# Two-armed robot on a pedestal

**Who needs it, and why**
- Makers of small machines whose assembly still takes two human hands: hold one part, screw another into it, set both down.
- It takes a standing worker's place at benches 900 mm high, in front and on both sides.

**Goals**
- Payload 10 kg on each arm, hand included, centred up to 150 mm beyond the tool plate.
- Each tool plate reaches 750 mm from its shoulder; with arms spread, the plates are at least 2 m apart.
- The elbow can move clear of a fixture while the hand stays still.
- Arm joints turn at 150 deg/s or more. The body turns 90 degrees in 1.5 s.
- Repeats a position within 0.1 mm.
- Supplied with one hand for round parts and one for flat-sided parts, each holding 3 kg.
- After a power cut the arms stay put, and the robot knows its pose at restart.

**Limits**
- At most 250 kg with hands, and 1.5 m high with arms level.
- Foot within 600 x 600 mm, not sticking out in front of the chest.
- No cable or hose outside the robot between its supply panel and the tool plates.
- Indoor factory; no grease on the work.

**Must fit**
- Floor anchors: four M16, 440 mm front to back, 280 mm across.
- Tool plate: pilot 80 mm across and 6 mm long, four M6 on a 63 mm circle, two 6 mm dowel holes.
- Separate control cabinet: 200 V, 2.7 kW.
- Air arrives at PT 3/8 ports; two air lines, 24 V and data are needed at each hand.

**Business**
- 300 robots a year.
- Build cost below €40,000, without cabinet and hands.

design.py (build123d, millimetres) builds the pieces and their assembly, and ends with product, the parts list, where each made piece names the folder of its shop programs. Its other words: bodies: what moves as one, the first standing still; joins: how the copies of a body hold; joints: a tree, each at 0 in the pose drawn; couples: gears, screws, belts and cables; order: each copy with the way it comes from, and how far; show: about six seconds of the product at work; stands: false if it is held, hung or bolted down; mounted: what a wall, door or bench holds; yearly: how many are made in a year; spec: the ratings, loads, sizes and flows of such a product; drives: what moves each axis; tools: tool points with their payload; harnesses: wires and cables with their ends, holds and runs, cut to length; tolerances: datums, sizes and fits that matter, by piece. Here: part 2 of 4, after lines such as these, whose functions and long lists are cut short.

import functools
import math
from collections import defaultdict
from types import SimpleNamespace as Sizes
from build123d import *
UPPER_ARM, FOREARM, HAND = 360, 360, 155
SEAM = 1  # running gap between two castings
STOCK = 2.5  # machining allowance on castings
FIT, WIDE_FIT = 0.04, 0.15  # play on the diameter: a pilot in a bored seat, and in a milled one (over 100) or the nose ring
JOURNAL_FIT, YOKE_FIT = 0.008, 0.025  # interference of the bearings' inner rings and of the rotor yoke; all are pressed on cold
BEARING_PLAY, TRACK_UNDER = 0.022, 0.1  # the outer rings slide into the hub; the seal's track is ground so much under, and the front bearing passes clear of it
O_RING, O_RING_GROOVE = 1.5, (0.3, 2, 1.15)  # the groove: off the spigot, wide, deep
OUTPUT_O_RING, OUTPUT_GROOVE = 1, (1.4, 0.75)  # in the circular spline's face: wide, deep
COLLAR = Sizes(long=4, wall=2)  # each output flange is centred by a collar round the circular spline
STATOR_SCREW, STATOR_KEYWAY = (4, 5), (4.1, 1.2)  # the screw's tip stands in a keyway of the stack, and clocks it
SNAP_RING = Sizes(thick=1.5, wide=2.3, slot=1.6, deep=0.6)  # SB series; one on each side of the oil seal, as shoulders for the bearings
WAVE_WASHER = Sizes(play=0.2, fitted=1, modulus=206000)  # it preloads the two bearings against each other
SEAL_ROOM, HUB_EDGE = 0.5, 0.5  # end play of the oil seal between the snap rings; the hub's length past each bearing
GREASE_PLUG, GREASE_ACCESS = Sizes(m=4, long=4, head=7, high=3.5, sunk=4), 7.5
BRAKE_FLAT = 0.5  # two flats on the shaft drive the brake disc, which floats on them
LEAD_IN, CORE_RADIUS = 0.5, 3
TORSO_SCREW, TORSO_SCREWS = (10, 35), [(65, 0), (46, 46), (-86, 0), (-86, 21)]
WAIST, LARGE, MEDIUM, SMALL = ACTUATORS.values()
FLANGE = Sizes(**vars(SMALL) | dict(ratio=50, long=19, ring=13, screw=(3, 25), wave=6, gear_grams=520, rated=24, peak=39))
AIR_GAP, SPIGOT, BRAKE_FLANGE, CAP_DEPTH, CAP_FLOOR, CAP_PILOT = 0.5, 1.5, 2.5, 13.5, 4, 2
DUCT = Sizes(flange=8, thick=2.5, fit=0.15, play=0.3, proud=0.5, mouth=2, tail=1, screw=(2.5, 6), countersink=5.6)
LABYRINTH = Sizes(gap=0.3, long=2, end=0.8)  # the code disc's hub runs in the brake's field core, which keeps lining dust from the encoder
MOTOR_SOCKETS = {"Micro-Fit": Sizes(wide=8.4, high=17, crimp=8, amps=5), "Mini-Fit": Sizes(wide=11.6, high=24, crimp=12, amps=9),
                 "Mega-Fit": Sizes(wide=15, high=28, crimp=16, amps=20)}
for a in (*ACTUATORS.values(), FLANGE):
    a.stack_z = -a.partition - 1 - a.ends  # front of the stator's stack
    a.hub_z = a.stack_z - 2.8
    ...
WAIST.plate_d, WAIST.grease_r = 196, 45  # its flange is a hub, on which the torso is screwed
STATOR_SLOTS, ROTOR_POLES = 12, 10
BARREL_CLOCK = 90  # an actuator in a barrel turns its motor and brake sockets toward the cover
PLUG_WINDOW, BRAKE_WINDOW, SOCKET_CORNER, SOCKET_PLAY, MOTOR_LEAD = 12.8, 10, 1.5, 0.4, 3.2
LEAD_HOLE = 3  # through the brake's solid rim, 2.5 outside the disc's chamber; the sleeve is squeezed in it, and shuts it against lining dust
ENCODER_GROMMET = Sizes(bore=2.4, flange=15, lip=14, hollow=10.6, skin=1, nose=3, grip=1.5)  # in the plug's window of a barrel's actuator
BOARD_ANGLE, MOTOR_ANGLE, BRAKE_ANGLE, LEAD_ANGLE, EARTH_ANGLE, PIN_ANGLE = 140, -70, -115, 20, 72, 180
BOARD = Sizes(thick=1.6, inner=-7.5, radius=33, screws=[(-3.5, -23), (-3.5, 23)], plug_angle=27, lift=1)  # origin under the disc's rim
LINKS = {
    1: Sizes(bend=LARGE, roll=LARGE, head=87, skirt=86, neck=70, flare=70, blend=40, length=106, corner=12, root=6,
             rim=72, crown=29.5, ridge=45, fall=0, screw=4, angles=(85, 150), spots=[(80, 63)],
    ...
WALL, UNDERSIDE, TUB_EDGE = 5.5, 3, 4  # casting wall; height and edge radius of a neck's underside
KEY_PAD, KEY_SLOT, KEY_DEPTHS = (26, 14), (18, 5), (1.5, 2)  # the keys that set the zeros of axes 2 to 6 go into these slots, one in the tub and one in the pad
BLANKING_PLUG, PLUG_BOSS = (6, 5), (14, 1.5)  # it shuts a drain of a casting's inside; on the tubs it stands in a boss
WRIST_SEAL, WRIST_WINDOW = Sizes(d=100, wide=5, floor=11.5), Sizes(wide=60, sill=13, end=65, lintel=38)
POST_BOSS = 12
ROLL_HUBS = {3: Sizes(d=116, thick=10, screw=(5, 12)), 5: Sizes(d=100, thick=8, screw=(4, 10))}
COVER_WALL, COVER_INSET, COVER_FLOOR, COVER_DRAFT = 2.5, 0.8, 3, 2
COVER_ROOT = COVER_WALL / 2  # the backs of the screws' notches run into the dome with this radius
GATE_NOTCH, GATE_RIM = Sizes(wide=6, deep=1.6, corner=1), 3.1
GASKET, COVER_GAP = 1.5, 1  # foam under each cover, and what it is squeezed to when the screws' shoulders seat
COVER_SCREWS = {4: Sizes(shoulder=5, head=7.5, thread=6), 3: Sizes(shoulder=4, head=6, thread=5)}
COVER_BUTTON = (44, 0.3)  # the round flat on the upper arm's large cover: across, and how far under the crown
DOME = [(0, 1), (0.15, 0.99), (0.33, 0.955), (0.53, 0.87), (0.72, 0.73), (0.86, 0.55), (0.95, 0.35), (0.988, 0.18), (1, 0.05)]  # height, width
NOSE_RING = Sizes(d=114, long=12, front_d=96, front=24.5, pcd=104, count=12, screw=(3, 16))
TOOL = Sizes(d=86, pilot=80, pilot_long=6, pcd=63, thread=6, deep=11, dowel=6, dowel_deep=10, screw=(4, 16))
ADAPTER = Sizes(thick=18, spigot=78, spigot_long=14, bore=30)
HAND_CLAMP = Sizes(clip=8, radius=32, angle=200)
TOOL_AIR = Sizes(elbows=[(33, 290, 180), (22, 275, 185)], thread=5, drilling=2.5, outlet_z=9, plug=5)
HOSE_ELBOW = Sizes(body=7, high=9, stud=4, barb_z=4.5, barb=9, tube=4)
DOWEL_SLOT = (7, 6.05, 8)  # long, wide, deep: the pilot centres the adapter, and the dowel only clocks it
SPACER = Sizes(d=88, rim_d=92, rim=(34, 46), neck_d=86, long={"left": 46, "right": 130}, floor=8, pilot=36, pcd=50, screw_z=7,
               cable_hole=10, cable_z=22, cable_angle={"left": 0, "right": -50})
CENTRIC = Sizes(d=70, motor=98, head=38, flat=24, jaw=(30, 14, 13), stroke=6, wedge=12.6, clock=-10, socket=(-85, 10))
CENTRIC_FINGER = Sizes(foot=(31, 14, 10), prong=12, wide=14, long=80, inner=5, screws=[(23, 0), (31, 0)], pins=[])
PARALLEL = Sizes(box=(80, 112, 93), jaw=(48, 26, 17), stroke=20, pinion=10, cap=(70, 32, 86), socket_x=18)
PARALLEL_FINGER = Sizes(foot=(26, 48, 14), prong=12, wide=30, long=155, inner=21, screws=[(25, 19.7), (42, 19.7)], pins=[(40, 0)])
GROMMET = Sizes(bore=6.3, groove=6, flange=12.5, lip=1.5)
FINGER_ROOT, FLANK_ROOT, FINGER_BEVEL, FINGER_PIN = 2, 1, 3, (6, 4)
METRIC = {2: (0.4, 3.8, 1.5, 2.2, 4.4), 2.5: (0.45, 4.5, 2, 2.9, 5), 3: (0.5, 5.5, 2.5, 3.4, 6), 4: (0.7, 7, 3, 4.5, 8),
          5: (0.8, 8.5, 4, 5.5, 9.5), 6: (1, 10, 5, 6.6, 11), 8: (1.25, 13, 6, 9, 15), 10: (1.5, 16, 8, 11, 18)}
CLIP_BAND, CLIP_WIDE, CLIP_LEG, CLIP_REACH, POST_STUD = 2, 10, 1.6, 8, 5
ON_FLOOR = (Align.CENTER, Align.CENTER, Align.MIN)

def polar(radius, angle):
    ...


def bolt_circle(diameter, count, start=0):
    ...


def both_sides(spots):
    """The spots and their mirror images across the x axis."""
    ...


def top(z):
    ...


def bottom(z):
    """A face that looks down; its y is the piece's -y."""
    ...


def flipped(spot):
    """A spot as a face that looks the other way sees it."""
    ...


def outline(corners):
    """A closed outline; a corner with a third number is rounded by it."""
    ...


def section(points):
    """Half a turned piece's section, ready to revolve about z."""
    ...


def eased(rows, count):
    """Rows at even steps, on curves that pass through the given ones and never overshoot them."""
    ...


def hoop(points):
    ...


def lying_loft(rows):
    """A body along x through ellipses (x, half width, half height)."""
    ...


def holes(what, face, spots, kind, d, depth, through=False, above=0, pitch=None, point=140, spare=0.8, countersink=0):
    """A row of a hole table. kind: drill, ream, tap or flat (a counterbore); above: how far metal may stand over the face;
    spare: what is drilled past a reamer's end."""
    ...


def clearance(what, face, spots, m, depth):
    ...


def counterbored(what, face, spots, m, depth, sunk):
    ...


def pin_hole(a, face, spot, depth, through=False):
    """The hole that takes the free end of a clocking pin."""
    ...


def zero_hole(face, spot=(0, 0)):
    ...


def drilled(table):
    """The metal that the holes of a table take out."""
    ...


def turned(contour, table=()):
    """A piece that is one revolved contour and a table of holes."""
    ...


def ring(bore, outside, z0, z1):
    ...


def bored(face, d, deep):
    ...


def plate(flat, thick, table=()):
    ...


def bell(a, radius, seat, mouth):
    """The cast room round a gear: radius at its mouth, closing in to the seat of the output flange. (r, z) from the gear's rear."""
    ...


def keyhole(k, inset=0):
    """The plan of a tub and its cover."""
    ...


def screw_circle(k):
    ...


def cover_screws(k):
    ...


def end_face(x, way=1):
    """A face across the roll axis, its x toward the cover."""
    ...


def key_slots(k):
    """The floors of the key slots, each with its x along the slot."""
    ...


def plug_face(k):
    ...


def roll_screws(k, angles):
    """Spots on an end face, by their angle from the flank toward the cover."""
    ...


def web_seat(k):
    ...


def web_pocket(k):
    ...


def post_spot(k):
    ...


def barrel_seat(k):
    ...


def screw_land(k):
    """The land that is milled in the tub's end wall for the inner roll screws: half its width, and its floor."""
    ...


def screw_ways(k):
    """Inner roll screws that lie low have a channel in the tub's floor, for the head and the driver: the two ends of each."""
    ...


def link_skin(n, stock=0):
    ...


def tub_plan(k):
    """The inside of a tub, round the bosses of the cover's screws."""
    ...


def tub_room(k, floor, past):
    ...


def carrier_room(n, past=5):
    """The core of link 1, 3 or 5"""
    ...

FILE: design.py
def driven_room(n, past=5):
    """The core of link 2, 4 or 6"""
    k, a = LINKS[n], LINKS[n].bend
    floor, inside = web_seat(k) + k.web, k.skirt - WALL - 0.5
    shoulder = a.flange + a.ring + a.screw[0] + WALL
    with BuildPart() as room:
        add(tub_room(k, UNDERSIDE + WALL + 10 * bool(k.slope), past))
        split(bisect_by=end_face(web_pocket(k) / 2), keep=Keep.TOP)
        revolve(Plane.XZ * outline([(0, 0), (k.skirt, 0), (k.skirt, shoulder), (web_pocket(k) + 0.5, floor + STOCK), (0, floor + STOCK)]), Axis.Z, mode=Mode.SUBTRACT)
        add(lying_loft(k.hollow))
        with Locations(end_face(k.hollow[-1][0] - 1)):
            Cylinder(k.roll.body / 2 - STOCK, k.end + past + 1 - k.hollow[-1][0], align=ON_FLOOR)
        revolve(Pos(0, 0, a.flange) * (Plane.XZ * outline(bell(a, inside, a.long + a.plate - STOCK, -a.flange - past))), Axis.Z)
        Cylinder(a.pilot / 2 - STOCK, k.rim + past, align=ON_FLOOR)
        with Locations((0, 0, floor + STOCK)):
            Cylinder(web_pocket(k) - STOCK, k.rim + past - floor - STOCK, align=ON_FLOOR)
        if k.sunk:
            with Locations(barrel_seat(k).offset(STOCK)):
                Cylinder(k.roll.rim / 2 + 1 - STOCK, k.sunk + past - STOCK, align=ON_FLOOR)
        if n == 6:
            w, near, far, low = WRIST_WINDOW, web_pocket(k) + 1, k.length - WALL - 0.5, UNDERSIDE + WALL + 1
            extrude(Plane.XZ * outline([(near, w.sill), (k.skirt - 1, w.sill), (far, low), (w.end, low), (w.end, w.lintel), (far, w.lintel),
                                        (far, k.rim + 3), (near, k.rim + 3)]), w.wide / 2, both=True)
    return room.part


def link_holes(n):
    k = LINKS[n]
    table = {"rim": [holes("cover screws", top(k.rim), cover_screws(k), "tap", k.screw, 2 * k.screw + 1)]}
    if n % 2:
        m = k.outer_screw[0]
        table["seam"] = [holes("actuator screws", bottom(0), gear_screws(k.bend), "tap", k.bend.screw[0], k.floor + CORE_RADIUS, True),
                         frame_pin_hole(k.bend, bottom(0))]
        table["end"] = [clearance("inner roll screws", end_face(k.seat), roll_screws(k, k.inner), m, k.seat - k.inner_seat),
                        clearance("outer roll screws", end_face(k.seat), roll_screws(k, k.outer), m, k.seat - k.outer_seat)]
        table["nose"] = [holes("roll screws, counterbore", end_face(k.barrel[0][0], -1), roll_screws(k, k.outer), "flat", k.spot_face,
                               k.outer_seat - k.barrel[0][0], above=3)]
        table["end"].append(pin_hole(k.roll, end_face(k.seat), flipped(hub_pin(k) if k.nose else output_pin(k.roll)), pin_reach(k.roll) + 1))
        if k.clamp:
            table["rim"].append(holes("clamp post", top(k.boss), [post_spot(k)], "tap", 4, POST_STUD + 2))
    else:
        table["rim"].append(holes("clamp post and earth screw", top(web_seat(k) + k.web), [post_spot(k), k.earth[:2]], "tap", 4, k.web + STOCK, True))
        table["seam"] = [clearance("output screws", bottom(web_seat(k)), output_screws(k.bend), k.bend.out_m, k.web),
                         pin_hole(k.bend, bottom(web_seat(k)), flipped(output_pin(k.bend)), k.web, True),
                         holes("way to the grease plugs", bottom(web_seat(k)), grease_ports(k.bend), "drill", GREASE_ACCESS, k.web, True)]
        table["end"] = [holes("actuator screws", barrel_seat(k), gear_screws(k.roll), "tap", k.roll.screw[0], k.end - k.sunk - k.hollow[-1][0], True),
                        frame_pin_hole(k.roll, barrel_seat(k), BARREL_CLOCK)]
    if n == 1:
        table["end"].append(holes("way to the grease plugs", end_face(k.seat), grease_ports(k.roll), "drill", GREASE_ACCESS, k.seat - k.inner_seat, True))
        table["jig"] = [zero_hole(bottom(-k.barrel[-1][1]), (k.seat + 10, 0))]
    if n == 6:
        table["end"].append(holes("nose ring screws", end_face(k.end), nose_ring_screws(), "tap", NOSE_RING.screw[0], 8))
    if k.plug:
        table["jig"] = [holes("blanking plug", plug_face(k), [(0, 0)], "tap", BLANKING_PLUG[0], k.head - k.skirt + 8.5 if k.plug[1] else 10 if n == 3 else 6, True)]
    return table


def carrier_link(n):
    k = LINKS[n]
    half, floor = screw_land(k)
    with BuildPart() as link:
        add(link_skin(n))
        add(carrier_room(n), mode=Mode.SUBTRACT)
        add(bored(bottom(0), k.bend.body, k.floor + 1), mode=Mode.SUBTRACT)
        if k.nose:
            add(bored(end_face(k.end), ROLL_HUBS[n].d, k.end - k.seat), mode=Mode.SUBTRACT)
            with Locations((*post_spot(k), k.boss)):
                Cylinder(POST_BOSS / 2 + 2, 2 * STOCK, align=ON_FLOOR, mode=Mode.SUBTRACT)
        else:
            with Locations(end_face(k.seat)):
                Cylinder(k.roll.plate_d / 2 + 1, 2 * STOCK, align=ON_FLOOR, mode=Mode.SUBTRACT)
            add(bored(end_face(k.seat), k.roll.pilot, 5), mode=Mode.SUBTRACT)
        with BuildSketch(top(floor)):
            with Locations((k.inner_seat - k.cutter / 2, 0)):
                SlotCenterToCenter(2 * half, k.cutter, rotation=90)
            for (x0, y), (x1, _) in screw_ways(k):
                with Locations(((x0 + x1) / 2, y)):
                    SlotCenterToCenter(x0 - x1, k.cutter)
        extrude(amount=k.rim, mode=Mode.SUBTRACT)
        for table in link_holes(n).values():
            add(drilled(table), mode=Mode.SUBTRACT)
        with BuildSketch(*key_slots(k)):
            SlotOverall(*KEY_SLOT)
        extrude(amount=4, mode=Mode.SUBTRACT)
    return link.part


def driven_link(n):
    k = LINKS[n]
    with BuildPart() as link:
        add(link_skin(n))
        add(driven_room(n), mode=Mode.SUBTRACT)
        with Locations(top(web_seat(k) + k.web)):
            Cylinder(web_pocket(k), k.rim, align=ON_FLOOR, mode=Mode.SUBTRACT)
        with Locations(bottom(web_seat(k))):
            Cylinder(k.bend.plate_d / 2 + 1, 2 * STOCK, align=ON_FLOOR, mode=Mode.SUBTRACT)
        add(bored(bottom(web_seat(k)), k.bend.pilot, k.web + 1), mode=Mode.SUBTRACT)
        add(bored(barrel_seat(k), k.roll.body, k.end - k.sunk - k.hollow[-1][0] + 1), mode=Mode.SUBTRACT)
        if k.sunk:
            with Locations(barrel_seat(k)):
                Cylinder(k.roll.rim / 2 + 1, k.sunk, align=ON_FLOOR, mode=Mode.SUBTRACT)
        if n == 6:
            add(bored(bottom(SEAM), WRIST_SEAL.d, WRIST_SEAL.floor - SEAM), mode=Mode.SUBTRACT)
        for table in link_holes(n).values():
            add(drilled(table), mode=Mode.SUBTRACT)
        with BuildSketch(*key_slots(k)):
            SlotOverall(*KEY_SLOT)
        extrude(amount=4, mode=Mode.SUBTRACT)
    return link.part


def make_shoulder_link():
    return carrier_link(1)


def make_inner_upper_arm():
    return driven_link(2)


def make_outer_upper_arm():
    return carrier_link(3)


def make_inner_forearm():
    return driven_link(4)


def make_outer_forearm():
    return carrier_link(5)


def make_wrist_body():
    return driven_link(6)


# ================================================================ cable covers
def dome(k, wall=0):
    """A cover's outside, or with a wall its inside: the tub's plan, drawn in toward a ridge as it rises."""
    rim, count = keyhole(k, COVER_INSET + wall).wire(), 72
    start = rim.param_at_point((k.length - COVER_INSET - wall, 0, 0))
    edge = [rim.position_at((start + i / count) % 1) for i in range(count)]
    hoops = []
    for z, r in eased([(-2, k.head + 0.2)] + [(h * k.crown, w * k.head) for h, w in DOME], 16):
        points = []
        for p in edge:
            along = max(p.X, 0) / k.length
            ridge = k.ridge * along * along * (3 - 2 * along)
            x = ridge + (p.X - ridge) * r / k.head
            points.append((x, p.Y * r / k.head, z / k.crown * (k.crown - wall - k.fall * x / k.ridge)))
        hoops.append(hoop(points))
    return Solid.make_loft(hoops)


def screw_wells(k, wall=0):
    """The notches that the screws sit in, open toward the rim; with a wall, their backs."""
    rim, radius, wells = keyhole(k).wire(), COVER_SCREWS[k.screw].head / 2 + 0.45 + wall, []
    for x, y in cover_screws(k):
        out = rim.closest_points((x, y, 0))[0] - Vector(x, y)
        with BuildPart() as well:
            with BuildSketch(Plane((x, y, -3 if wall else COVER_FLOOR), x_dir=out, z_dir=(0, 0, 1))):
                with Locations((6, 0)):
                    SlotCenterToCenter(12, 2 * radius)
            extrude(amount=k.crown + 4, taper=-COVER_DRAFT)
        wells.append(well.part)
    return wells


def cover_outside(n):
    k = LINKS[n]
    with BuildPart() as outside:
        add(dome(k))
        split(bisect_by=Plane.XY, keep=Keep.TOP)
        if n == 2:
            across, sunk = COVER_BUTTON
            with Locations((0, 0, k.crown - 3)):
                Cone(across / 2 + 3, across / 2 - 1, 4, align=ON_FLOOR)
            split(bisect_by=top(k.crown - sunk), keep=Keep.BOTTOM)
        add(screw_wells(k), mode=Mode.SUBTRACT)
        with Locations(*cover_screws(k)):
            Cylinder(COVER_SCREWS[k.screw].shoulder / 2 + 0.2, 2 * COVER_FLOOR + 1, mode=Mode.SUBTRACT)
    return outside.part


def gate_x(k):
    return COVER_INSET - k.head


def screw_at_gate(k):
    return 180 in k.angles


def cover_inside(n):
    k = LINKS[n]
    with BuildPart() as notched:
        add(dome(k, COVER_WALL))
        add(screw_wells(k, COVER_WALL - 0.7), mode=Mode.SUBTRACT)
    with BuildPart() as inside:
        add(notched.solids().sort_by(SortBy.VOLUME)[-1])
        *backs, vault = inside.faces().filter_by(lambda face: face.bounding_box().size.Z > COVER_FLOOR + 2).sort_by(SortBy.AREA)
        roots = [edge for edge in vault.edges() if any(edge in back.edges() for back in backs)]
        screws_in_corners = any(x >= k.length - k.corner for x, _ in k.spots)
        cornered = [edge for edge in roots if screws_in_corners and (edge @ 0.5).X > k.length - 2 * k.corner]
        fillet([edge for edge in roots if edge not in cornered], COVER_ROOT)
        if cornered:  # half the radius in the tub's corners, where more would make a lump that sinks
            fillet(cornered, COVER_ROOT / 2)
        if not screw_at_gate(k):
            split(bisect_by=end_face(gate_x(k) + GATE_RIM).rotated((0, COVER_DRAFT, 0)), keep=Keep.TOP)
    return inside.part


def cover(n):
    with BuildPart() as shell:
        add(cover_outside(n))
        add(cover_inside(n), mode=Mode.SUBTRACT)
    return shell.part


def make_shoulder_cover():
    return cover(1)


def make_inner_upper_arm_cover():
    return cover(2)


def make_outer_upper_arm_cover():
    return cover(3)


def make_inner_forearm_cover():
    return cover(4)


def make_outer_forearm_cover():
    return cover(5)


def make_wrist_cover():
    return cover(6)


def gasket_flat(n):
    """It is notched under the cover's gate, so that the vestige stands free; where a screw stands there, the notch runs into its hole."""
    k = LINKS[n]
    hole = COVER_SCREWS[k.screw].shoulder
    with BuildSketch() as flat:
        add(keyhole(k, COVER_INSET))
        add(tub_plan(k), mode=Mode.SUBTRACT)
        with Locations(*cover_screws(k)):
            Circle(hole / 2, mode=Mode.SUBTRACT)
        if screw_at_gate(k):
            with Locations((-screw_circle(k), 0)):
                Rectangle(2 * hole, hole, align=(Align.MAX, Align.CENTER), mode=Mode.SUBTRACT)
        else:
            with Locations((gate_x(k), 0)):
                RectangleRounded(2 * GATE_NOTCH.deep, GATE_NOTCH.wide, GATE_NOTCH.corner, mode=Mode.SUBTRACT)
    return flat.sketch


def make_shoulder_gasket():
    return plate(gasket_flat(1), GASKET)


def make_inner_upper_arm_gasket():
    return plate(gasket_flat(2), GASKET)


def make_outer_upper_arm_gasket():
    return plate(gasket_flat(3), GASKET)


def make_inner_forearm_gasket():
    return plate(gasket_flat(4), GASKET)


def make_outer_forearm_gasket():
    return plate(gasket_flat(5), GASKET)


def make_wrist_gasket():
    return plate(gasket_flat(6), GASKET)

# ================================================================ actuators: made pieces
# Contours start at the rear face's bore, and run round the outside to the front face and back through the bore.
def gear_screws(a):
    return bolt_circle(a.pcd, a.count, 180 / a.count)


def output_screws(a):
    return bolt_circle(a.out_pcd, 8, a.clock)


def cap_screws(a):
    """They are unevenly spaced, so that brake and cap go on one way only."""
    return [polar((a.body + a.motor) / 4, angle) for angle in (45, 180, 305)]


def frame_pin(a, clock=0):
    """The pin through the frame's flange, which clocks the actuator in its link and the gear on the frame."""
    return polar(a.pcd / 2, PIN_ANGLE + clock)


def frame_pin_hole(a, face, clock=0):
    return pin_hole(a, face, frame_pin(a, clock), (a.pin[1] - a.flange) / 2 + 1)


def output_pin(a):
    """The pin through the output flange, between two screws, which clocks it on the gear and the next link on it."""
    return polar(a.out_pcd / 2, 157.5 + a.clock)


def pin_reach(a):
    return (a.out_pin - a.plate) / 2


def hub_pin(k):
    return polar(k.pcd / 2, 70)


def grease_ports(a):
    return both_sides([polar(a.grease_r, 67.5 - a.clock)])


def earth_spot(a):
    return polar(a.socket_r - 2, -EARTH_ANGLE)


def wave_screws(a):
    return bolt_circle(a.shaft + 7, 4)


def pilot_radius(seat):
    return (seat - (WIDE_FIT if seat > 100 else FIT)) / 2


def frame_spigot(a):
    return (a.out_d + 4 - FIT) / 2


def snap_groove(a):
    return a.bearing[0] + 2 * SNAP_RING.deep


def snap_slots(a):
    """Rear and front flank of the two snap rings' grooves."""
    return [(a.seal_z - SNAP_RING.slot, a.seal_z), (a.ring_z, a.ring_z + SNAP_RING.slot)]


def frame_contour(a, grooves=True):
    seat, front = (a.bearing[0] + BEARING_PLAY) / 2, a.shoulder_z + HUB_EDGE
    body, rim, spigot, stator, hub = pilot_radius(a.body), (a.rim - FIT) / 2, frame_spigot(a), a.motor / 2, a.hub / 2
    (off, wide, deep), snap = O_RING_GROOVE, snap_groove(a) / 2
    o_ring_groove = [(spigot + off + r, z) for r, z in ((wide, 0), (wide, -deep), (0, -deep), (0, 0))] * grooves
    ring_grooves = [corner for z0, z1 in snap_slots(a)[::-1] for corner in ((seat, z1), (snap, z1), (snap, z0), (seat, z0))] * grooves
    windings = [(hub, a.hub_z), (hub, -a.partition), (stator - 1.5, -a.partition), (stator - 1.5, a.stack_z), (stator, a.stack_z)]
    return [(stator, a.frame_z, LEAD_IN), (body, a.frame_z, LEAD_IN), (body, -a.flange), (rim, -a.flange, 0.3), (rim, 0, 0.3), *o_ring_groove,
            (spigot, 0), (spigot, SPIGOT, 0.2), (hub, SPIGOT), (hub, front, LEAD_IN), (seat, front, LEAD_IN),
            *ring_grooves, (seat, a.hub_z, LEAD_IN), *(windings if grooves else [(stator, a.hub_z)])]


def frame_holes(a):
    return {"gear": [clearance("gear screws", top(0), gear_screws(a), a.screw[0], a.flange),
                     holes("clocking pin", top(0), [frame_pin(a)], "ream", a.pin[0], a.flange, True)],
            "rear": [holes("cap screws", bottom(a.frame_z), cap_screws(a), "tap", 2.5, 8)],
            "side": [holes("stator screw", radial(a.body, 0, a.stack_z - a.stack / 2), [(0, 0)], "tap", STATOR_SCREW[0], (a.body - a.motor) / 2 + 0.5, True)]}


def frame(a):
    return turned(frame_contour(a), sum(frame_holes(a).values(), []))


def shaft_seats(a):
    """Diameters under the yoke, the brake's hub and the encoder disc."""
    return a.shaft - 0.5, a.shaft - 1, a.shaft - 1.5


def ground_seats(a):
    """Diameter, rear and front of what is ground on a shaft: the yoke's seat, the two journals with the seal's track between them,
    and the seat of wave generator and front seal."""
    journal, track = a.shaft + JOURNAL_FIT, (a.bearing_z + a.bearing[1] + 0.5, a.shoulder_z - a.bearing[1] - 0.5)
    return [(shaft_seats(a)[0] + YOKE_FIT, a.brake_z, a.bearing_z), (journal, a.bearing_z, track[0]), (a.shaft - TRACK_UNDER, *track),
            (journal, track[1], a.shoulder_z), (a.shaft - FIT / 2, a.wave_z, a.long + a.seal - 0.8)]


def shaft_contour(a, stock=0):
    seats = ground_seats(a)
    yoke, journal, track, _, r = (d / 2 + stock for d, *_ in seats)
    brake, disc = ((d - FIT) / 2 for d in shaft_seats(a)[1:])
    rear, step, front, neck, collar = a.core_z - 7.5, a.core_z + LABYRINTH.long, seats[-1][-1], a.shaft / 2 + 1.2, a.shaft / 2 + 6.5
    relief = [] if stock else [(journal, seats[2][1]), (track, seats[2][1]), (track, seats[2][2]), (journal, seats[2][2])]
    return [(a.bore / 2, rear), (disc, rear, 0.3), (disc, step), (brake, step + 0.3), (brake, a.brake_z), (yoke, a.brake_z + 0.3 + stock),
            (yoke, a.bearing_z + stock), (journal, a.bearing_z + 0.3 + stock), *relief, (journal, a.shoulder_z), (neck, a.shoulder_z), (neck, a.wave_z - 5),
            (collar, a.wave_z - 5, 0.3), (collar, a.wave_z, 0.3), (r, a.wave_z), (r, front, LEAD_IN + stock), (a.bore / 2, front, 0.3)]


def shaft_holes(a):
    return [holes("wave generator screws", top(a.wave_z), wave_screws(a), "tap", 2.5, 5, True)]


def across_flats(a):
    return shaft_seats(a)[1] - 2 * BRAKE_FLAT


def hollow_shaft(a):
    with BuildPart() as shaft:
        add(turned(shaft_contour(a), shaft_holes(a)))
        with BuildSketch(top(a.brake_z)):
            with PolarLocations((across_flats(a) - FIT) / 2, 2):
                Rectangle(2, a.shaft, align=(Align.MIN, Align.CENTER))
        extrude(amount=a.rear_z - a.brake_z, mode=Mode.SUBTRACT)
    return shaft.part


def yoke_seat(a):
    return shaft_seats(a)[0], a.bearing_z - 0.7 * a.stack, a.bearing_z


def yoke_contour(a, stock=0):
    (d, web, z), seat, rear, face = yoke_seat(a), (a.rotor - FIT) / 2, a.stack_z - a.stack - 1.5, a.hub_z - 0.7
    return [(seat - 2.5, rear), (seat + 1.5, rear, 0.3), (seat + 1.5, rear + 1.5), (seat, rear + 1.5), (seat, face, LEAD_IN), (d / 2 + 1.5, face),
            (d / 2 + 1.5, z), (d / 2 - stock, z, 0.3 + stock), (d / 2 - stock, web), (seat - 2.5, web)]


def rotor_yoke(a):
    return turned(yoke_contour(a))


def board_face(a):
    return Plane((*polar(a.disc, BOARD_ANGLE), a.core_z - BOARD.lift), x_dir=(*polar(1, BOARD_ANGLE), 0), z_dir=(0, 0, -1))


def board_plug():
    x, y = polar(SMALL.socket_r, BOARD.plug_angle)
    return x - SMALL.disc, y


def cap_contour(a):
    bore, floor, rim = a.duct / 2 + DUCT.play, a.rear_z + CAP_FLOOR, a.core_z + CAP_PILOT
    return [(bore, a.rear_z, LEAD_IN), (a.body / 2 - 0.1, a.rear_z, 0.2), (a.body / 2 - 0.1, rim), (a.motor / 2, rim, 0.3), (a.motor / 2, floor),
            (bore, floor, 1)]


def plug_window(a):
    plug = bottom(a.rear_z).to_local_coords(board_face(a).from_local_coords(board_plug()))
    return plug.X, plug.Y


def cap_holes(a):
    face, post = bottom(a.rear_z), [post_spot(a)] if a.clamp else []
    return [clearance("cap screws", face, cap_screws(a), 2.5, CAP_DEPTH + CAP_PILOT),
            holes("brake socket's window", face, [polar(a.socket_r, -BRAKE_ANGLE)], "drill", BRAKE_WINDOW, CAP_FLOOR, True),
            holes("encoder plug's window", face, [plug_window(a)], "drill", PLUG_WINDOW, CAP_FLOOR, True),
            holes("earth screw" + " and clamp post" * len(post), face, [earth_spot(a), *post], "tap", 4, CAP_FLOOR, True)]


def socket_window(a):
    """The motor socket's window, on the cap's rear face."""
    with BuildSketch(motor_face(a).offset(CAP_DEPTH)) as window:
        RectangleRounded(a.socket.wide + SOCKET_PLAY, a.socket.wide + SOCKET_PLAY, SOCKET_CORNER)
    return window.sketch


def rear_cap(a):
    with BuildPart() as cap:
        add(turned(cap_contour(a), cap_holes(a)))
        extrude(socket_window(a), CAP_FLOOR, dir=(0, 0, 1), mode=Mode.SUBTRACT)
    return cap.part


def output_contour(a, outside):
    """What all output flanges share: a collar round the circular spline, and seats for the lip seal and the duct."""
    rear, front, collar, seat = a.long - COLLAR.long, outside[-1][1], (a.out_d + FIT) / 2, (a.duct + DUCT.fit) / 2
    recess = a.duct / 2 + DUCT.flange + 0.2
    mouth = [(recess, front), (recess, a.mouth_z)] * (front > a.mouth_z) + [(seat, a.mouth_z, LEAD_IN)]
    step = [(a.out_d / 2 + COLLAR.wall, a.long)] if outside[0][1] == a.long else []
    return [(collar, rear, 0.3), (a.out_d / 2 + COLLAR.wall, rear, 0.3), *step, *outside, *mouth, (seat, a.long + a.seal, 0.3),
            (a.bearing[0] / 2, a.long + a.seal), (a.bearing[0] / 2, a.long, LEAD_IN), (collar, a.long)]


def output_holes(a, thick, sunk, grease=None):
    """Screws, clocking pin and grease ports of an output flange of that thickness; grease: its thickness at the ports, if that differs."""
    face, grease, well = top(a.long + thick), grease or thick, GREASE_PLUG.sunk * sunk
    screws = ("output screws", face, output_screws(a), a.out_m, thick)
    wells = [holes("grease ports, counterbore", top(a.long + grease), grease_ports(a), "flat", GREASE_ACCESS, well)] * sunk
    return [*(counterbored(*screws, a.out_m + 0.5) if sunk else [clearance(*screws)]), holes("clocking pin", face, [output_pin(a)], "ream", a.pin[0], thick, True),
            *wells, holes("grease ports", top(a.long + grease - well), grease_ports(a), "tap", GREASE_PLUG.m, grease - well, True),
            holes("duct screws", top(a.mouth_z), duct_screws(a), "tap", DUCT.screw[0], a.mouth_z - a.long - a.seal if a is not WAIST else 6, a is not WAIST)]


def output_flange_contour(a):
    seat, pilot, rim = a.long + a.plate, pilot_radius(a.pilot), a.plate_d / 2
    return output_contour(a, [(rim, a.long, LEAD_IN)] * (a is WAIST) + [(rim, seat, 0.3), (pilot, seat), (pilot, a.mouth_z, LEAD_IN)])


def output_flange_holes(a):
    if a is WAIST:
        return [*output_holes(a, a.plate, True, a.mouth_z - a.long),
                holes("torso screws", top(a.long + a.plate), both_sides(TORSO_SCREWS), "tap", TORSO_SCREW[0], a.plate, True)]
    return output_holes(a, a.plate, False)


def output_flange(a):
    return turned(output_flange_contour(a), output_flange_holes(a))


def roll_hub_contour(n):
    a, hub = LINKS[n].roll, ROLL_HUBS[n]
    return output_contour(a, [(pilot_radius(hub.d), a.long, 0.3), (pilot_radius(hub.d), a.long + hub.thick, LEAD_IN)])


def roll_hub_holes(n):
    k, a, hub = LINKS[n], LINKS[n].roll, ROLL_HUBS[n]
    face = top(a.long + hub.thick)
    return [*output_holes(a, hub.thick, True), holes("link's pin", face, [hub_pin(k)], "ream", a.pin[0], hub.thick, True),
            holes("link screws", face, roll_screws(k, k.inner + k.outer), "tap", k.outer_screw[0], hub.thick, True)]


def make_upper_arm_roll_hub():
    return turned(roll_hub_contour(3), roll_hub_holes(3))


def make_forearm_roll_hub():
    return turned(roll_hub_contour(5), roll_hub_holes(5))


def duct_ends(a):
    return a.rear_z - DUCT.proud, a.mouth_z + DUCT.thick


def duct_screws(a):
    return bolt_circle(a.duct + DUCT.flange, 2)


def duct_holes(a):
    return [holes("screws", top(duct_ends(a)[1]), duct_screws(a), "drill", METRIC[DUCT.screw[0]][3], DUCT.thick, True, countersink=DUCT.countersink)]


def cable_duct(a):
    (rear, front), bore, r = duct_ends(a), a.passage / 2, a.duct / 2
    with BuildPart() as duct:
        revolve(Plane.XZ * outline([(bore, rear, DUCT.tail), (r, rear), (r, a.mouth_z), (r + DUCT.flange - LEAD_IN, a.mouth_z), (r + DUCT.flange, a.mouth_z + LEAD_IN),
                                    (r + DUCT.flange, front), (bore, front, DUCT.mouth)]), Axis.Z)
        add(drilled(duct_holes(a)), mode=Mode.SUBTRACT)
    return duct.part


def make_encoder_board():
    with BuildPart() as board:
        with BuildSketch():
            with Locations((-SMALL.disc, 0)):
                Circle(BOARD.radius)
            split(bisect_by=Plane.YZ.offset(BOARD.inner))
            with Locations(*BOARD.screws):
                Circle(METRIC[2][3] / 2, mode=Mode.SUBTRACT)
        extrude(amount=BOARD.thick)
    return board.part


# ================================================================ actuators: bought units
def race(a, play):
    # The crossed rollers are drawn as a ridge on the inner ring that runs in a groove of the outer ring, without their seal
    r, z, v = a.out_d / 2 + play, (a.ring + 3) / 2, a.screw[0]
    return [(r, z - v), (r + v, z), (r, z + v)]


def flexible_spline(a):
    """The hat-shaped flexible spline with the bearing's outer ring."""
    cup, bore, recess, skin = a.flex / 2, a.out_d / 2 + 0.2, a.out_d / 2 + 2, SPIGOT + 0.4
    contour = [(cup, skin), (recess, skin), (recess, 0, 0.3), (a.od / 2 - 0.1, 0), (a.od / 2 - 0.1, a.ring, LEAD_IN), (bore, a.ring), *race(a, 0.2)[::-1],
               (bore, skin + 0.5), (cup + 0.6, skin + 0.5), (cup + 0.6, a.long - 0.7), (cup, a.long - 0.7)]
    return turned(contour, [clearance("gear screws", top(a.ring), gear_screws(a), a.screw[0], a.ring), frame_pin_hole(a, bottom(0))])


def spline_threads(a):
    return holes("output screws", top(a.long), output_screws(a), "tap", a.out_m, 2 * a.out_m + 2, True)


def circular_spline(a):
    """The circular spline, which is also the bearing's inner ring."""
    teeth, recess, groove, (wide, deep) = a.flex / 2 + 0.8, a.flex / 2 + 2, a.spline_ring / 2, OUTPUT_GROOVE
    contour = [(recess, 3), (a.out_d / 2, 3), *race(a, 0), (a.out_d / 2, a.long, LEAD_IN), (groove + wide, a.long), (groove + wide, a.long - deep),
               (groove, a.long - deep), (groove, a.long), (teeth, a.long), (teeth, a.wave_z - 1), (recess, a.wave_z - 2)]
    return turned(contour, [spline_threads(a), pin_hole(a, top(a.long), output_pin(a), pin_reach(a) + 1)])


def wave_generator(a):
    # An oval cam in a thin ball bearing, drawn round
    r, z0, z1 = a.flex / 2 - 0.15, a.wave_z, a.wave_z + a.wave
    contour = [(a.shaft / 2, z0, LEAD_IN), (r, z0), (r, z1), (0.95 * r, z1), (0.95 * r, z1 - 1), (0.85 * r, z1 - 1), (0.85 * r, z1), (a.shaft / 2, z1)]
    return turned(contour, counterbored("screws", top(z1), wave_screws(a), 2.5, a.wave, a.wave - 3.5))


def stator_slots(a):
    inner, outer, tooth = a.gap_d / 2 + 1.5, a.motor / 2 - 4, a.gap_d / 18
    with BuildSketch(top(a.stack_z - a.stack)) as slots:
        Circle(outer)
        Circle(inner, mode=Mode.SUBTRACT)
        with PolarLocations(inner, STATOR_SLOTS):
            Rectangle(2 * (outer - inner + 1), 2 * tooth, mode=Mode.SUBTRACT)
    return slots.sketch


def stator_stack(a):
    r, rear = (a.motor - FIT) / 2, a.stack_z - a.stack
    with BuildPart() as stack:
        revolve(section([(a.gap_d / 2, rear), (r, rear), (r, a.stack_z, LEAD_IN), (a.gap_d / 2, a.stack_z)]), Axis.Z)
        extrude(stator_slots(a), a.stack, mode=Mode.SUBTRACT)
        with Locations((a.motor / 2, 0, rear)):
            Box(2 * STATOR_KEYWAY[1], STATOR_KEYWAY[0], a.stack, align=ON_FLOOR, mode=Mode.SUBTRACT)
    return stack.part


def stator_windings(a):
    inner, outer, rear = a.gap_d / 2 + 1, a.motor / 2 - 2.5, a.stack_z - a.stack
    with BuildPart() as windings:
        extrude(stator_slots(a), a.stack)
        for z, tip in ((a.stack_z, a.stack_z + a.ends), (rear, rear - a.ends)):
            revolve(section([(inner, z), (outer, z), (outer, tip, 1), (inner, tip, 1)]), Axis.Z)
    return windings.part


def motor_leads(a):
    """The three leads in their silicone sleeve. They are threaded through the brake and laid in a quarter circle on its back: 50 and more to crimp the socket on."""
    with BuildPart() as sleeve:
        lying = section(ring(2 * a.socket_r - MOTOR_LEAD, 2 * a.socket_r + MOTOR_LEAD, a.core_z - 3, a.core_z - 0.5))
        revolve(Rot(0, 0, MOTOR_ANGLE) * lying, Axis.Z, LEAD_ANGLE - MOTOR_ANGLE)
        with BuildSketch(top(a.core_z - 3)):
            with PolarLocations((a.socket_r + a.lead_r) / 2, 1, LEAD_ANGLE):
                SlotCenterToCenter(a.lead_r - a.socket_r + 0.4, MOTOR_LEAD + 0.2)
        extrude(amount=2.5)
        with Locations((*polar(a.lead_r, LEAD_ANGLE), a.core_z - 2.5)):
            Cylinder(MOTOR_LEAD / 2, a.brake + 3.5, align=ON_FLOOR)
        with Locations((*polar(a.socket_r, MOTOR_ANGLE), a.core_z - a.socket.crimp)):
            Cylinder(MOTOR_LEAD / 2 - 0.1, a.socket.crimp - 1, align=ON_FLOOR)
    return sleeve.part


def magnet_rotor(a):
    outside, rear = a.gap_d - 2 * AIR_GAP, a.stack_z - a.stack
    with BuildPart() as rotor:
        revolve(section([(a.rotor / 2, rear, LEAD_IN), *ring(a.rotor, outside, rear, a.stack_z)[1:]]), Axis.Z)
        with BuildSketch(top(rear)):
            with PolarLocations(outside / 2, ROTOR_POLES):
                Rectangle(5, 1.5)
        extrude(amount=a.stack, mode=Mode.SUBTRACT)
    return rotor.part


def ball_track(a, play):
    # The balls are drawn as a ridge on the inner ring that runs in a groove of the outer ring
    r, z, v = a.shaft / 2 + 0.16 * (a.bearing[0] - a.shaft) + play, a.bearing[1] / 2, a.bearing[1] / 4
    return [(r, z - v), (r + v, z), (r, z + v)]


def bearing_inner(a):
    r, wide, track = a.shaft / 2, a.bearing[1], ball_track(a, 0)
    return turned([(r, 0, 0.3), (track[0][0], 0), *track, (track[0][0], wide), (r, wide, 0.3)])

def bearing_outer(a):
    r, wide, rim, track = a.bearing[0] / 2, a.bearing[1], 0.16 * (a.bearing[0] - a.shaft), ball_track(a, 0.1)
    shield = track[0][0]
    return turned([(shield, 0.3), (r - rim, 0.3), (r - rim, 0), (r, 0, 0.3), (r, wide, 0.3), (r - rim, wide), (r - rim, wide - 0.3), (shield, wide - 0.3), *track[::-1]])


def snap_ring(a):
    r = snap_groove(a) / 2
    with BuildPart() as clip:
        with BuildSketch():
            Circle(r)
            Circle(r - SNAP_RING.wide, mode=Mode.SUBTRACT)
            with Locations((r, 0)):
                Rectangle(10, 7, mode=Mode.SUBTRACT)
        extrude(amount=-SNAP_RING.thick)
    return clip.part


def preload(a):
    """Newtons that the wave washer gives at its fitted height; its strip then bears 1050 to 1200 MPa."""
    thick, wide, waves, free = a.washer
    outside = a.bearing[0] - WAVE_WASHER.play
    rate = WAVE_WASHER.modulus * wide * thick ** 3 * waves ** 4 / (2.4 * (outside - wide) ** 3) * outside / (outside - 2 * wide)
    return round(rate * (free - WAVE_WASHER.fitted))


def wave_washer(a):
    """Drawn 0.2 higher than it sits."""
    thick, wide, waves, _ = a.washer
    outside, rise, count = (a.bearing[0] - WAVE_WASHER.play) / 2, WAVE_WASHER.fitted + 0.2 - thick, 8 * waves
    rims = [hoop([(*polar(r, 360 * i / count), rise * (1 - math.cos(i * math.pi / 4)) / 2) for i in range(count)]) for r in (outside - wide, outside)]
    with BuildPart() as washer:
        add(Solid.extrude(Face.make_surface_from_curves(*(rim.edge() for rim in rims)), (0, 0, thick)))
    return washer.part


def shaft_seal(shaft, outside, w):
    r, lip = outside / 2, shaft / 2 - TRACK_UNDER
    return turned([(r - 1, 0), (r, 0, 0.3), (r, w, 0.3), (r - 1, w), (r - 1.2, w - 0.4), (lip + 0.8, w - 0.4), (lip, w / 2), (lip, w / 2 - 0.6), (lip + 1, 0.8),
                   (lip + 1.5, w - 1.4), (r - 1, w - 1.4)])


def lip_seal(a):
    return shaft_seal(a.shaft, a.bearing[0], a.seal)


def make_wrist_seal():
    return shaft_seal(SMALL.od - 0.2, WRIST_SEAL.d, WRIST_SEAL.wide)


def make_encoder_grommet():
    g, neck = ENCODER_GROMMET, PLUG_WINDOW / 2
    return turned([(g.hollow / 2, -CAP_FLOOR - g.skin), (g.lip / 2, -CAP_FLOOR - g.skin, 0.7), (g.lip / 2, -CAP_FLOOR), (neck, -CAP_FLOOR), (neck, 0), (g.flange / 2, 0),
                   (g.flange / 2, g.skin, 0.5), (g.hollow / 2, g.skin), (g.bore / 2 + g.skin, g.nose), (g.bore / 2, g.nose), (g.bore / 2, g.nose - g.grip),
                   (g.hollow / 2, -LEAD_IN)])


def brake_threads(a):
    return holes("board screws", board_face(a), BOARD.screws, "tap", 2, 5, True)


def disc_hub(a):
    return shaft_seats(a)[2] / 2 + 1.8


def brake_body(a):
    """Pressure plate, armature and field core; the core centres the cap, and carries the coil's socket and two pads for the encoder board."""
    bore, r, z, rim, seat = a.shaft / 2 + 3.5, (a.motor - FIT) / 2, a.brake_z, a.body / 2 - 0.1, a.core_z + CAP_PILOT
    throat, mouth, step = shaft_seats(a)[1] / 2 + LABYRINTH.gap, disc_hub(a) + LABYRINTH.gap, a.core_z + LABYRINTH.long + LABYRINTH.end
    with BuildPart() as brake:
        revolve(section([(mouth, a.core_z), (r, a.core_z, 0.3), (r, seat), (rim, seat), (rim, a.frame_z), (r, a.frame_z), (r, z, LEAD_IN), (bore, z),
                         (bore, z - 1.5), (r - 8, z - 1.5), (r - 8, z - 3.7), (bore, z - 3.7), (bore, z - 5.7), (r - 8, z - 5.7), (r - 8, z - 6),
                         (bore, z - 6), (bore, z - 8), (throat, z - 8), (throat, step), (mouth, step)]), Axis.Z)
        with Locations((*polar(a.lead_r, LEAD_ANGLE), a.core_z)):
            Cylinder(LEAD_HOLE / 2, a.brake, align=ON_FLOOR, mode=Mode.SUBTRACT)
        with Locations(board_face(a).offset(-BOARD.lift)):
            with Locations(*BOARD.screws):
                Cylinder(2.4, BOARD.lift, align=ON_FLOOR)
        add(drilled([brake_threads(a), clearance("cap screws", bottom(seat), cap_screws(a), 2.5, BRAKE_FLANGE)]), mode=Mode.SUBTRACT)
        with Locations(brake_face(a).offset(-1)):  # the socket fills its window in the cap
            Cylinder(BRAKE_WINDOW / 2 - 0.3, CAP_DEPTH + 1, align=ON_FLOOR)
    return brake.part


def brake_disc(a):
    hub, r, z = a.shaft / 2 + 2.5, a.motor / 2 - 9, a.brake_z
    with BuildPart() as disc:
        revolve(section([(0, z - 7), (hub, z - 7), (hub, z - 3.6), (r, z - 3.6), (r, z - 1.6), (hub, z - 1.6), (hub, z - 1), (0, z - 1)]), Axis.Z)
        with BuildSketch(top(z)):
            Circle(shaft_seats(a)[1] / 2)
            Rectangle(across_flats(a), a.shaft, mode=Mode.INTERSECT)
        extrude(amount=-a.brake, mode=Mode.SUBTRACT)
    return disc.part


def encoder_disc(a):
    """Hub and code disc; toward the board it carries a thin six-pole magnet ring, by which the turns are counted."""
    bore, hub, z, inner, outer = shaft_seats(a)[2] / 2, disc_hub(a), a.core_z, a.disc - 7.5, a.disc - 4.4
    return turned([(bore, z - 7), (hub, z - 7), (hub, z - 6.4), (a.disc, z - 6.4), (a.disc, z - 5.6), (outer, z - 5.6), (outer, z - 5.1), (inner, z - 5.1),
                   (inner, z - 5.6), (hub, z - 5.6), (hub, z + LABYRINTH.long), (bore, z + LABYRINTH.long)])


def make_optical_head():
    """A fork over the disc's rim: the detector lies on the board, the LED looks down on it."""
    with BuildPart() as head:
        extrude(Plane.XZ * outline([(-4, 0), (4, 0), (4, 6.3), (-4, 6.3), (-4, 4.4), (1, 4.4), (1, 2.4), (-4, 2.4)]), 3.5, both=True)
    return head.part


def socket_face(a, radius, angle):
    return Plane((*polar(radius, angle), a.core_z), x_dir=(*polar(1, angle), 0), z_dir=(0, 0, -1))


def motor_face(a):
    return socket_face(a, a.motor_r, MOTOR_ANGLE)


def brake_face(a):
    return socket_face(a, a.socket_r, BRAKE_ANGLE)


def motor_socket(kind):
    """A panel housing. It stands on the brake, and the cap holds it down by its two ears; its latch lies outside the cap."""
    s = MOTOR_SOCKETS[kind]
    with BuildPart() as socket:
        with BuildSketch():
            RectangleRounded(s.wide, s.wide, SOCKET_CORNER)
        extrude(amount=s.high)
        Box(s.wide - 2 * SOCKET_CORNER, s.wide + 3, CAP_DEPTH - CAP_FLOOR - 0.2, align=ON_FLOOR)
        with Locations((s.wide / 2 - 4.2, 0)):  # the leads come in here
            Box(MOTOR_LEAD + 2, 2 * s.wide, 3.5, align=ON_FLOOR, mode=Mode.SUBTRACT)
            Cylinder(MOTOR_LEAD / 2 - 0.1, s.crimp, align=ON_FLOOR, mode=Mode.SUBTRACT)
    return socket.part


# One function for each made piece of each actuator size.
def make_waist_frame():
    return frame(WAIST)


def make_waist_hollow_shaft():
    return hollow_shaft(WAIST)


def make_waist_rotor_yoke():
    return rotor_yoke(WAIST)


def make_waist_rear_cap():
    return rear_cap(WAIST)


def make_waist_output_flange():
    return output_flange(WAIST)


def make_waist_cable_duct():
    return cable_duct(WAIST)


def make_large_frame():
    return frame(LARGE)


def make_large_hollow_shaft():
    return hollow_shaft(LARGE)


def make_large_rotor_yoke():
    return rotor_yoke(LARGE)


def make_large_rear_cap():
    return rear_cap(LARGE)


def make_large_output_flange():
    return output_flange(LARGE)


def make_large_cable_duct():
    return cable_duct(LARGE)


def make_medium_frame():
    return frame(MEDIUM)


def make_medium_hollow_shaft():
    return hollow_shaft(MEDIUM)


def make_medium_rotor_yoke():
    return rotor_yoke(MEDIUM)


def make_medium_rear_cap():
    return rear_cap(MEDIUM)


def make_medium_output_flange():
    return output_flange(MEDIUM)


def make_medium_cable_duct():
    return cable_duct(MEDIUM)


def make_small_frame():
    return frame(SMALL)


def make_small_hollow_shaft():
    return hollow_shaft(SMALL)


def make_small_rotor_yoke():
    return rotor_yoke(SMALL)


def make_small_rear_cap():
    return rear_cap(SMALL)


def make_small_output_flange():
    return output_flange(SMALL)


def make_small_cable_duct():
    return cable_duct(SMALL)


def make_flange_hollow_shaft():
    return hollow_shaft(FLANGE)


def make_flange_cable_duct():
    return cable_duct(FLANGE)


# ================================================================ wrist end and grippers
TOOL_FACE = HAND - LINKS[6].end - SMALL.flange  # above the seventh actuator's origin
FLANGE.mouth_z = TOOL_FACE - DUCT.thick - 0.5  # its duct lies sunk in the tool's face
TOOL_CLOCK = 22.5  # the tool's holes lie between the output screws
FLANGE_ZERO = 255  # where the two zeroing holes of axis 7 line up, from the cover


def nose_ring_screws():
    return bolt_circle(NOSE_RING.pcd, NOSE_RING.count)


def nose_ring_contour():
    pilot, r, n = (SMALL.rim + WIDE_FIT) / 2, SMALL.od / 2 + 0.2, NOSE_RING
    return [(pilot, 0, LEAD_IN), (n.d / 2, 0, LEAD_IN), (n.d / 2, n.long, 1.5), (n.front_d / 2, n.long), (n.front_d / 2, n.front, 1.5),
            (SMALL.plate_d / 2 + 1, n.front, LEAD_IN), (SMALL.plate_d / 2 + 1, n.front - 1.5), (r, n.front - 1.5), (r, SMALL.flange + 0.5),
            (pilot, SMALL.flange + 0.5)]


def nose_ring_holes():
    return counterbored("screws", top(NOSE_RING.long), nose_ring_screws(), NOSE_RING.screw[0], NOSE_RING.long, 3)


def nose_zero_hole():
    return zero_hole(radial(NOSE_RING.d, FLANGE_ZERO - BARREL_CLOCK, NOSE_RING.long / 2))


def flange_zero_hole():
    return zero_hole(radial(TOOL.d, FLANGE_ZERO - TOOL_CLOCK, FLANGE.long + 4))


def make_wrist_nose_ring():
    return turned(nose_ring_contour(), [*nose_ring_holes(), nose_zero_hole()])


def tool_flange_contour():
    step, pilot = TOOL_FACE - TOOL.pilot_long, (TOOL.pilot - FIT) / 2
    return output_contour(FLANGE, [(TOOL.d / 2, FLANGE.long, LEAD_IN), (TOOL.d / 2, step, LEAD_IN), (pilot, step), (pilot, TOOL_FACE, LEAD_IN)])


def tool_flange_holes():
    face, thick = top(TOOL_FACE), TOOL_FACE - FLANGE.long
    return [*output_holes(FLANGE, thick, True),
            holes("tool screws", face, bolt_circle(TOOL.pcd, 4, 45 - TOOL_CLOCK), "tap", TOOL.thread, thick, True),  # tapped through
            holes("dowel holes", face, bolt_circle(TOOL.pcd, 2, 90 - TOOL_CLOCK), "ream", TOOL.dowel, TOOL.dowel_deep)]


def make_tool_flange():
    return turned(tool_flange_contour(), [*tool_flange_holes(), flange_zero_hole()])


def adapter_contour():
    front, spigot = ADAPTER.thick + ADAPTER.spigot_long, (ADAPTER.spigot - FIT) / 2
    return [(TOOL.pilot / 2, 1 - TOOL.pilot_long, LEAD_IN), (TOOL.d / 2, 1 - TOOL.pilot_long, LEAD_IN), (TOOL.d / 2, ADAPTER.thick, LEAD_IN),
            (spigot, ADAPTER.thick), (spigot, front, LEAD_IN), (ADAPTER.bore / 2, front, 1), (ADAPTER.bore / 2, 0, 1), (TOOL.pilot / 2, 0)]


def radial(d, angle, z):
    """The face that touches a cylinder of diameter d at that angle and height."""
    return Plane((*polar(d / 2, angle), z), x_dir=(0, 0, 1), z_dir=(*polar(1, angle), 0))


def hand_clamp_screw():
    return polar(HAND_CLAMP.radius - HAND_CLAMP.clip / 2 - CLIP_REACH, HAND_CLAMP.angle)


def air_outlet(angle):
    return radial(TOOL.d, angle, TOOL_AIR.outlet_z)


def adapter_holes():
    front, air = ADAPTER.thick + ADAPTER.spigot_long, TOOL_AIR
    elbows = [polar(r, angle) for r, angle, _ in air.elbows]
    return {"front": [*counterbored("tool screws", top(front), bolt_circle(TOOL.pcd, 4, 45), TOOL.thread, front, front - 10),
                      holes("cable clamp", top(front), [hand_clamp_screw()], "tap", 4, 8), holes("hose elbows", top(front), elbows, "tap", air.thread, 6),
                      holes("air drillings", top(front), elbows, "drill", air.drilling, front - air.outlet_z + 1.5)],
            "side": [holes("spacer screw", radial(ADAPTER.spigot, 90 * i, ADAPTER.thick + SPACER.screw_z), [(0, 0)], "tap", 4, 9.5) for i in range(4)],
            "air": [row for r, angle, _ in air.elbows for row in (
                holes("air outlet", air_outlet(angle), [(0, 0)], "tap", air.thread, air.plug + 1.5, point=118),
                holes("air drilling", air_outlet(angle), [(0, 0)], "drill", air.drilling + 0.5, TOOL.d / 2 - r + 1.5, point=118))]}


def make_hose_elbow():
    """A banjo with a barb, which is drawn as thick as the hose on it"""
    e, bore = HOSE_ELBOW, 0.9
    with BuildPart() as elbow:
        revolve(section([(0, -e.stud), (TOOL_AIR.thread / 2, -e.stud, LEAD_IN), (TOOL_AIR.thread / 2, 0), (e.body / 2 + 0.5, 0), (e.body / 2 + 0.5, e.high - 2),
                         (0, e.high - 2)]), Axis.Z)
        with BuildSketch(top(e.high - 2)):
            RegularPolygon(e.body / 2 - 0.1, 6, major_radius=False)
        extrude(amount=2)
        with Locations(radial(0, 0, e.barb_z)):
            Cylinder(e.tube / 2, e.barb, align=ON_FLOOR)
            Cylinder(bore, e.barb, align=ON_FLOOR, mode=Mode.SUBTRACT)
        with Locations((0, 0, -e.stud)):
            Cylinder(TOOL_AIR.drilling / 2, e.stud + e.barb_z + 1.5, align=ON_FLOOR, mode=Mode.SUBTRACT)
    return elbow.part


def make_gripper_adapter():
    with BuildPart() as adapter:
        add(turned(adapter_contour(), sum(adapter_holes().values(), [])))
        with BuildSketch():
            with Locations((0, TOOL.pcd / 2)):
                SlotOverall(*DOWEL_SLOT[:2], rotation=90)
        extrude(amount=DOWEL_SLOT[2], mode=Mode.SUBTRACT)
    return adapter.part


def spacer_contour(long):
    s = SPACER
    neck = [(s.neck_d / 2, s.rim[1]), (s.neck_d / 2, long, 1.5)] if long > s.rim[1] else []
    return [(ADAPTER.spigot / 2, 0, LEAD_IN), (s.d / 2, 0, LEAD_IN), (s.d / 2, s.rim[0]), (s.rim_d / 2, s.rim[0], 1), (s.rim_d / 2, s.rim[1], 1.5), *neck,
            (s.pilot / 2, long, LEAD_IN), (s.pilot / 2, long - s.floor), (ADAPTER.spigot / 2, long - s.floor)]


def cable_exit(arm):
    return radial(SPACER.d, SPACER.cable_angle[arm], SPACER.cable_z)


def make_grommet():
    g, neck = GROMMET, SPACER.cable_hole / 2
    return turned([(g.bore / 2, -g.groove - g.lip), (g.flange / 2, -g.groove - g.lip, 1), (g.flange / 2, -g.groove), (neck, -g.groove), (neck, 0),
                   (g.flange / 2, 0), (g.flange / 2, g.lip, 1), (g.bore / 2, g.lip)])


def spacer_holes(arm):
    wall = (SPACER.d - ADAPTER.spigot) / 2
    return {"cable": [holes("cable hole", cable_exit(arm), [(0, 0)], "drill", SPACER.cable_hole, wall + 1, True)],
            "front": [clearance("gripper screws", top(SPACER.long[arm]), bolt_circle(SPACER.pcd, 4, 45), 5, SPACER.floor)],
            "side": [row for i in range(4) for row in counterbored("spacer screw", radial(SPACER.d, 90 * i, SPACER.screw_z), [(0, 0)], 4, wall + 0.5, 2.5)]}


def spacer(arm):
    return turned(spacer_contour(SPACER.long[arm]), sum(spacer_holes(arm).values(), []))


def make_short_gripper_spacer():
    return spacer("left")


def make_long_gripper_spacer():
    return spacer("right")


def gripper_threads():
    return holes("gripper screws", bottom(0), bolt_circle(SPACER.pcd, 4, 45), "tap", 5, 10, True)


def gripper_gland(arm):
    """Where the cable enters the gripper."""
    if arm == "left":
        return radial(CENTRIC.d + 16, *CENTRIC.socket)
    return Plane((PARALLEL.socket_x, (PARALLEL.box[1] + PARALLEL.cap[1]) / 2, (PARALLEL.box[2] - PARALLEL.cap[2]) / 2 - 8), x_dir=(1, 0, 0), z_dir=(0, 0, -1))


def make_centric_gripper_motor():
    with BuildPart() as motor:
        revolve(section([(0, -3), ((SPACER.pilot - FIT) / 2, -3, LEAD_IN), ((SPACER.pilot - FIT) / 2, 0), (CENTRIC.d / 2, 0, 1), (CENTRIC.d / 2, CENTRIC.motor, 0.5), (0, CENTRIC.motor)]), Axis.Z)
        with Locations(gripper_gland("left").offset(-10)):
            Cylinder(6, 10, align=ON_FLOOR)
        add(drilled([gripper_threads()]), mode=Mode.SUBTRACT)
    return motor.part


def tee(wide, high, play=0):
    """The section of a jaw's guide, from its foot up."""
    neck, foot = wide / 2 + play, wide / 2 + 2 + play
    return outline([(-foot, -play), (foot, -play), (foot, 4 + play), (neck, 4 + play), (neck, high), (-neck, high), (-neck, 4 + play), (-foot, 4 + play)])


def make_centric_gripper_head():
    _, wide, high = CENTRIC.jaw
    with BuildPart() as head:
        revolve(section([(0, 0), (CENTRIC.d / 2, 0, 0.5), (CENTRIC.d / 2, CENTRIC.head, 1), (0, CENTRIC.head)]), Axis.Z)
        for i in range(3):
            with Locations(radial(2 * CENTRIC.flat, 60 + 120 * i, CENTRIC.head)):
                Box(40, CENTRIC.d, 20, align=ON_FLOOR, mode=Mode.SUBTRACT)
            guide = Location((0, 0, CENTRIC.head + 2 - high), 120 * i) * (Plane.YZ * tee(wide, high, 0.1))
            extrude(guide, CENTRIC.d, dir=(*polar(1, 120 * i), 0), mode=Mode.SUBTRACT)
        with Locations((0, 0, CENTRIC.head - 20)):
            with PolarLocations(CENTRIC.flat + 6, 3, 60):
                Cylinder(3, 8, mode=Mode.SUBTRACT)
        with Locations((0, 0, CENTRIC.head)):  # the screws of its front plate
            with PolarLocations(CENTRIC.flat - 4, 3, 60):
                add(cap_screw(3, 6))
        Cylinder(CENTRIC.wedge / 2 + 0.05, CENTRIC.head + 2 - high, align=ON_FLOOR, mode=Mode.SUBTRACT)
    return head.part


def make_centric_gripper_wedge():
    r, z = CENTRIC.wedge / 2, CENTRIC.head + 2 - CENTRIC.jaw[2]
    return turned([(0, CENTRIC.stroke + 1), (r, CENTRIC.stroke + 1), (r, z), (0.5, z + r - 0.5), (0, z + r - 0.5)])


def centric_jaw_threads():
    return holes("finger screws", top(0), CENTRIC_FINGER.screws, "tap", 4, 8, True)


def make_centric_gripper_jaw():
    long, wide, high = CENTRIC.jaw
    with BuildPart() as jaw:
        extrude(Pos(0, 0, -high) * (Plane.YZ * tee(wide, high)), long + 5, dir=(1, 0, 0))
        with BuildSketch():
            Polygon((0.5, 0), polar(100, -59.5), polar(100, 59.5), align=None)
        extrude(amount=-high, mode=Mode.INTERSECT)
        add(drilled([centric_jaw_threads()]), mode=Mode.SUBTRACT)
    return jaw.part


def finger_outline(f):
    """A finger from the side: a foot on the jaw, and a prong along its inner end."""
    x0, x1, x2 = f.inner, f.inner + f.prong, f.inner + f.foot[0]
    return outline([(x0, 0), (x2, 0), (x2, f.foot[2]), (x1, f.foot[2], FINGER_ROOT), (x1, f.long - FINGER_BEVEL), (x1 - FINGER_BEVEL, f.long), (x0, f.long)])


def finger_front(f):
    """A finger whose foot is wider than its prong, seen from its gripping face."""
    half = [(f.foot[1] / 2, 0), (f.foot[1] / 2, f.foot[2]), (f.wide / 2, f.foot[2], FLANK_ROOT), (f.wide / 2, f.long)]
    return outline(half + [(-y, *rest) for y, *rest in half[::-1]])


def finger_holes(f, threads):
    pin = [holes("centring pin", bottom(0), f.pins, "ream", FINGER_PIN[0], FINGER_PIN[1] + 1)] if f.pins else []
    return [clearance("finger screws", bottom(0), threads.spots, 4, f.foot[2]), *pin]


def finger(f, threads):
    with BuildPart() as piece:
        extrude(Plane.XZ * finger_outline(f), f.foot[1] / 2, both=True)
        if f.wide < f.foot[1]:
            extrude(Plane.YZ.offset(f.inner) * finger_front(f), f.foot[0], dir=(1, 0, 0), mode=Mode.INTERSECT)
        add(drilled(finger_holes(f, threads)), mode=Mode.SUBTRACT)
    return piece.part


def make_centric_finger():
    return finger(CENTRIC_FINGER, centric_jaw_threads())


def make_parallel_gripper_body():
    (thick, wide, long), (jaw_wide, _, high) = PARALLEL.box, PARALLEL.jaw
    with BuildPart() as body:
        Box(thick, wide, long, align=ON_FLOOR)
        chamfer(body.edges(), 2.5)
        extrude(Pos(0, 0, long + 2 - high) * (Plane.XZ * tee(jaw_wide, high, 0.1)), PARALLEL_FINGER.inner + PARALLEL.jaw[1] + 0.1, both=True, mode=Mode.SUBTRACT)
        with Locations((0, 0, long + 2 - high)):
            Cylinder(PARALLEL.pinion / 2, 20.2, mode=Mode.SUBTRACT)
        with Locations(radial(wide, 270, long / 2)):  # a lid on one side, the terminal cap on the other
            Box(long - 24, thick - 22, 2, mode=Mode.SUBTRACT)
        with Locations((0, (wide + PARALLEL.cap[1]) / 2, long / 2)):
            Box(*PARALLEL.cap)
        with Locations(bottom(0)):
            Cylinder((SPACER.pilot - FIT) / 2, 3, align=ON_FLOOR)
        with Locations(gripper_gland("right").offset(-10)):
            Cylinder(6, 10, align=ON_FLOOR)
        add(drilled([gripper_threads()]), mode=Mode.SUBTRACT)
    return body.part


def make_parallel_gripper_pinion():
    r = PARALLEL.pinion / 2 - 0.05
    return turned([(0, -10), (r, -10), (r, 4), (0, 4)])


def parallel_jaw_threads():
    return holes("finger screws", top(0), both_sides(PARALLEL_FINGER.screws), "tap", 4, 8, True)


def make_parallel_gripper_jaw():
    wide, long, high = PARALLEL.jaw
    inner = PARALLEL_FINGER.inner
    with BuildPart() as jaw:
        extrude(Pos(inner, 0, -high) * (Plane.YZ * tee(wide, high)), long, dir=(1, 0, 0))
        with Locations((inner, PARALLEL.pinion / 2, -high)):  # its rack, and the tunnel for the other jaw's
            Box(inner + 4, 6, 4, align=(Align.MAX, Align.MIN, Align.MIN))
        with Locations((inner, PARALLEL.pinion / 2, -high)):
            Box(long, PARALLEL.pinion + 6.5, 4.5, align=(Align.MIN, Align.MAX, Align.MIN), mode=Mode.SUBTRACT)
        add(drilled([parallel_jaw_threads()]), mode=Mode.SUBTRACT)
        with Locations(*PARALLEL_FINGER.pins):
            add(turned([(0, 0), ((FINGER_PIN[0] - FIT) / 2, 0), ((FINGER_PIN[0] - FIT) / 2, FINGER_PIN[1], LEAD_IN), (0, FINGER_PIN[1])]))
    return jaw.part


def make_parallel_finger():
    return finger(PARALLEL_FINGER, parallel_jaw_threads())


# ================================================================ standard parts
def socket_screw(m, length, head, neck):
    with BuildPart() as screw:
        revolve(section([(0, -length), (m / 2, -length, 0.12 * m), *neck, (head / 2, 0), (head / 2, m, 0.1 * m), (0, m)]), Axis.Z)
        with BuildSketch(top(m)):
            RegularPolygon(METRIC[m][2] / 2, 6, major_radius=False)
        extrude(amount=-0.55 * m, mode=Mode.SUBTRACT)
    return screw.part


def cap_screw(m, length):
    return socket_screw(m, length, METRIC[m][1], [(m / 2, 0)])


def shoulder_screw(m):
    s, grip = COVER_SCREWS[m], COVER_FLOOR + COVER_GAP
    return socket_screw(m, grip + s.thread, s.head, [(m / 2, -grip), (s.shoulder / 2, -grip), (s.shoulder / 2, 0)])


def button_screw(m, length):
    head, high = 0.95 * m, 0.55 * m  # ISO 7380
    with BuildPart() as screw:
        revolve(section([(0, -length), (m / 2, -length, 0.12 * m), (m / 2, 0), (head, 0), (head, 0.15 * high), (0.9 * head, 0.4 * high), (0.4 * head, high), (0, high)]),
                Axis.Z)
        with BuildSketch(top(high)):
            RegularPolygon((m + 1) / 4, 6, major_radius=False)
        extrude(amount=-0.6 * high, mode=Mode.SUBTRACT)
    return screw.part


def set_screw(m, length):
    with BuildPart() as screw:  # ISO 4026
        revolve(section([(0, -length), (m / 2, -length, 0.1 * m), (m / 2, 0), (0, 0)]), Axis.Z)
        with BuildSketch():
            RegularPolygon(m / 4, 6, major_radius=False)
        extrude(amount=-length / 2, mode=Mode.SUBTRACT)
    return screw.part
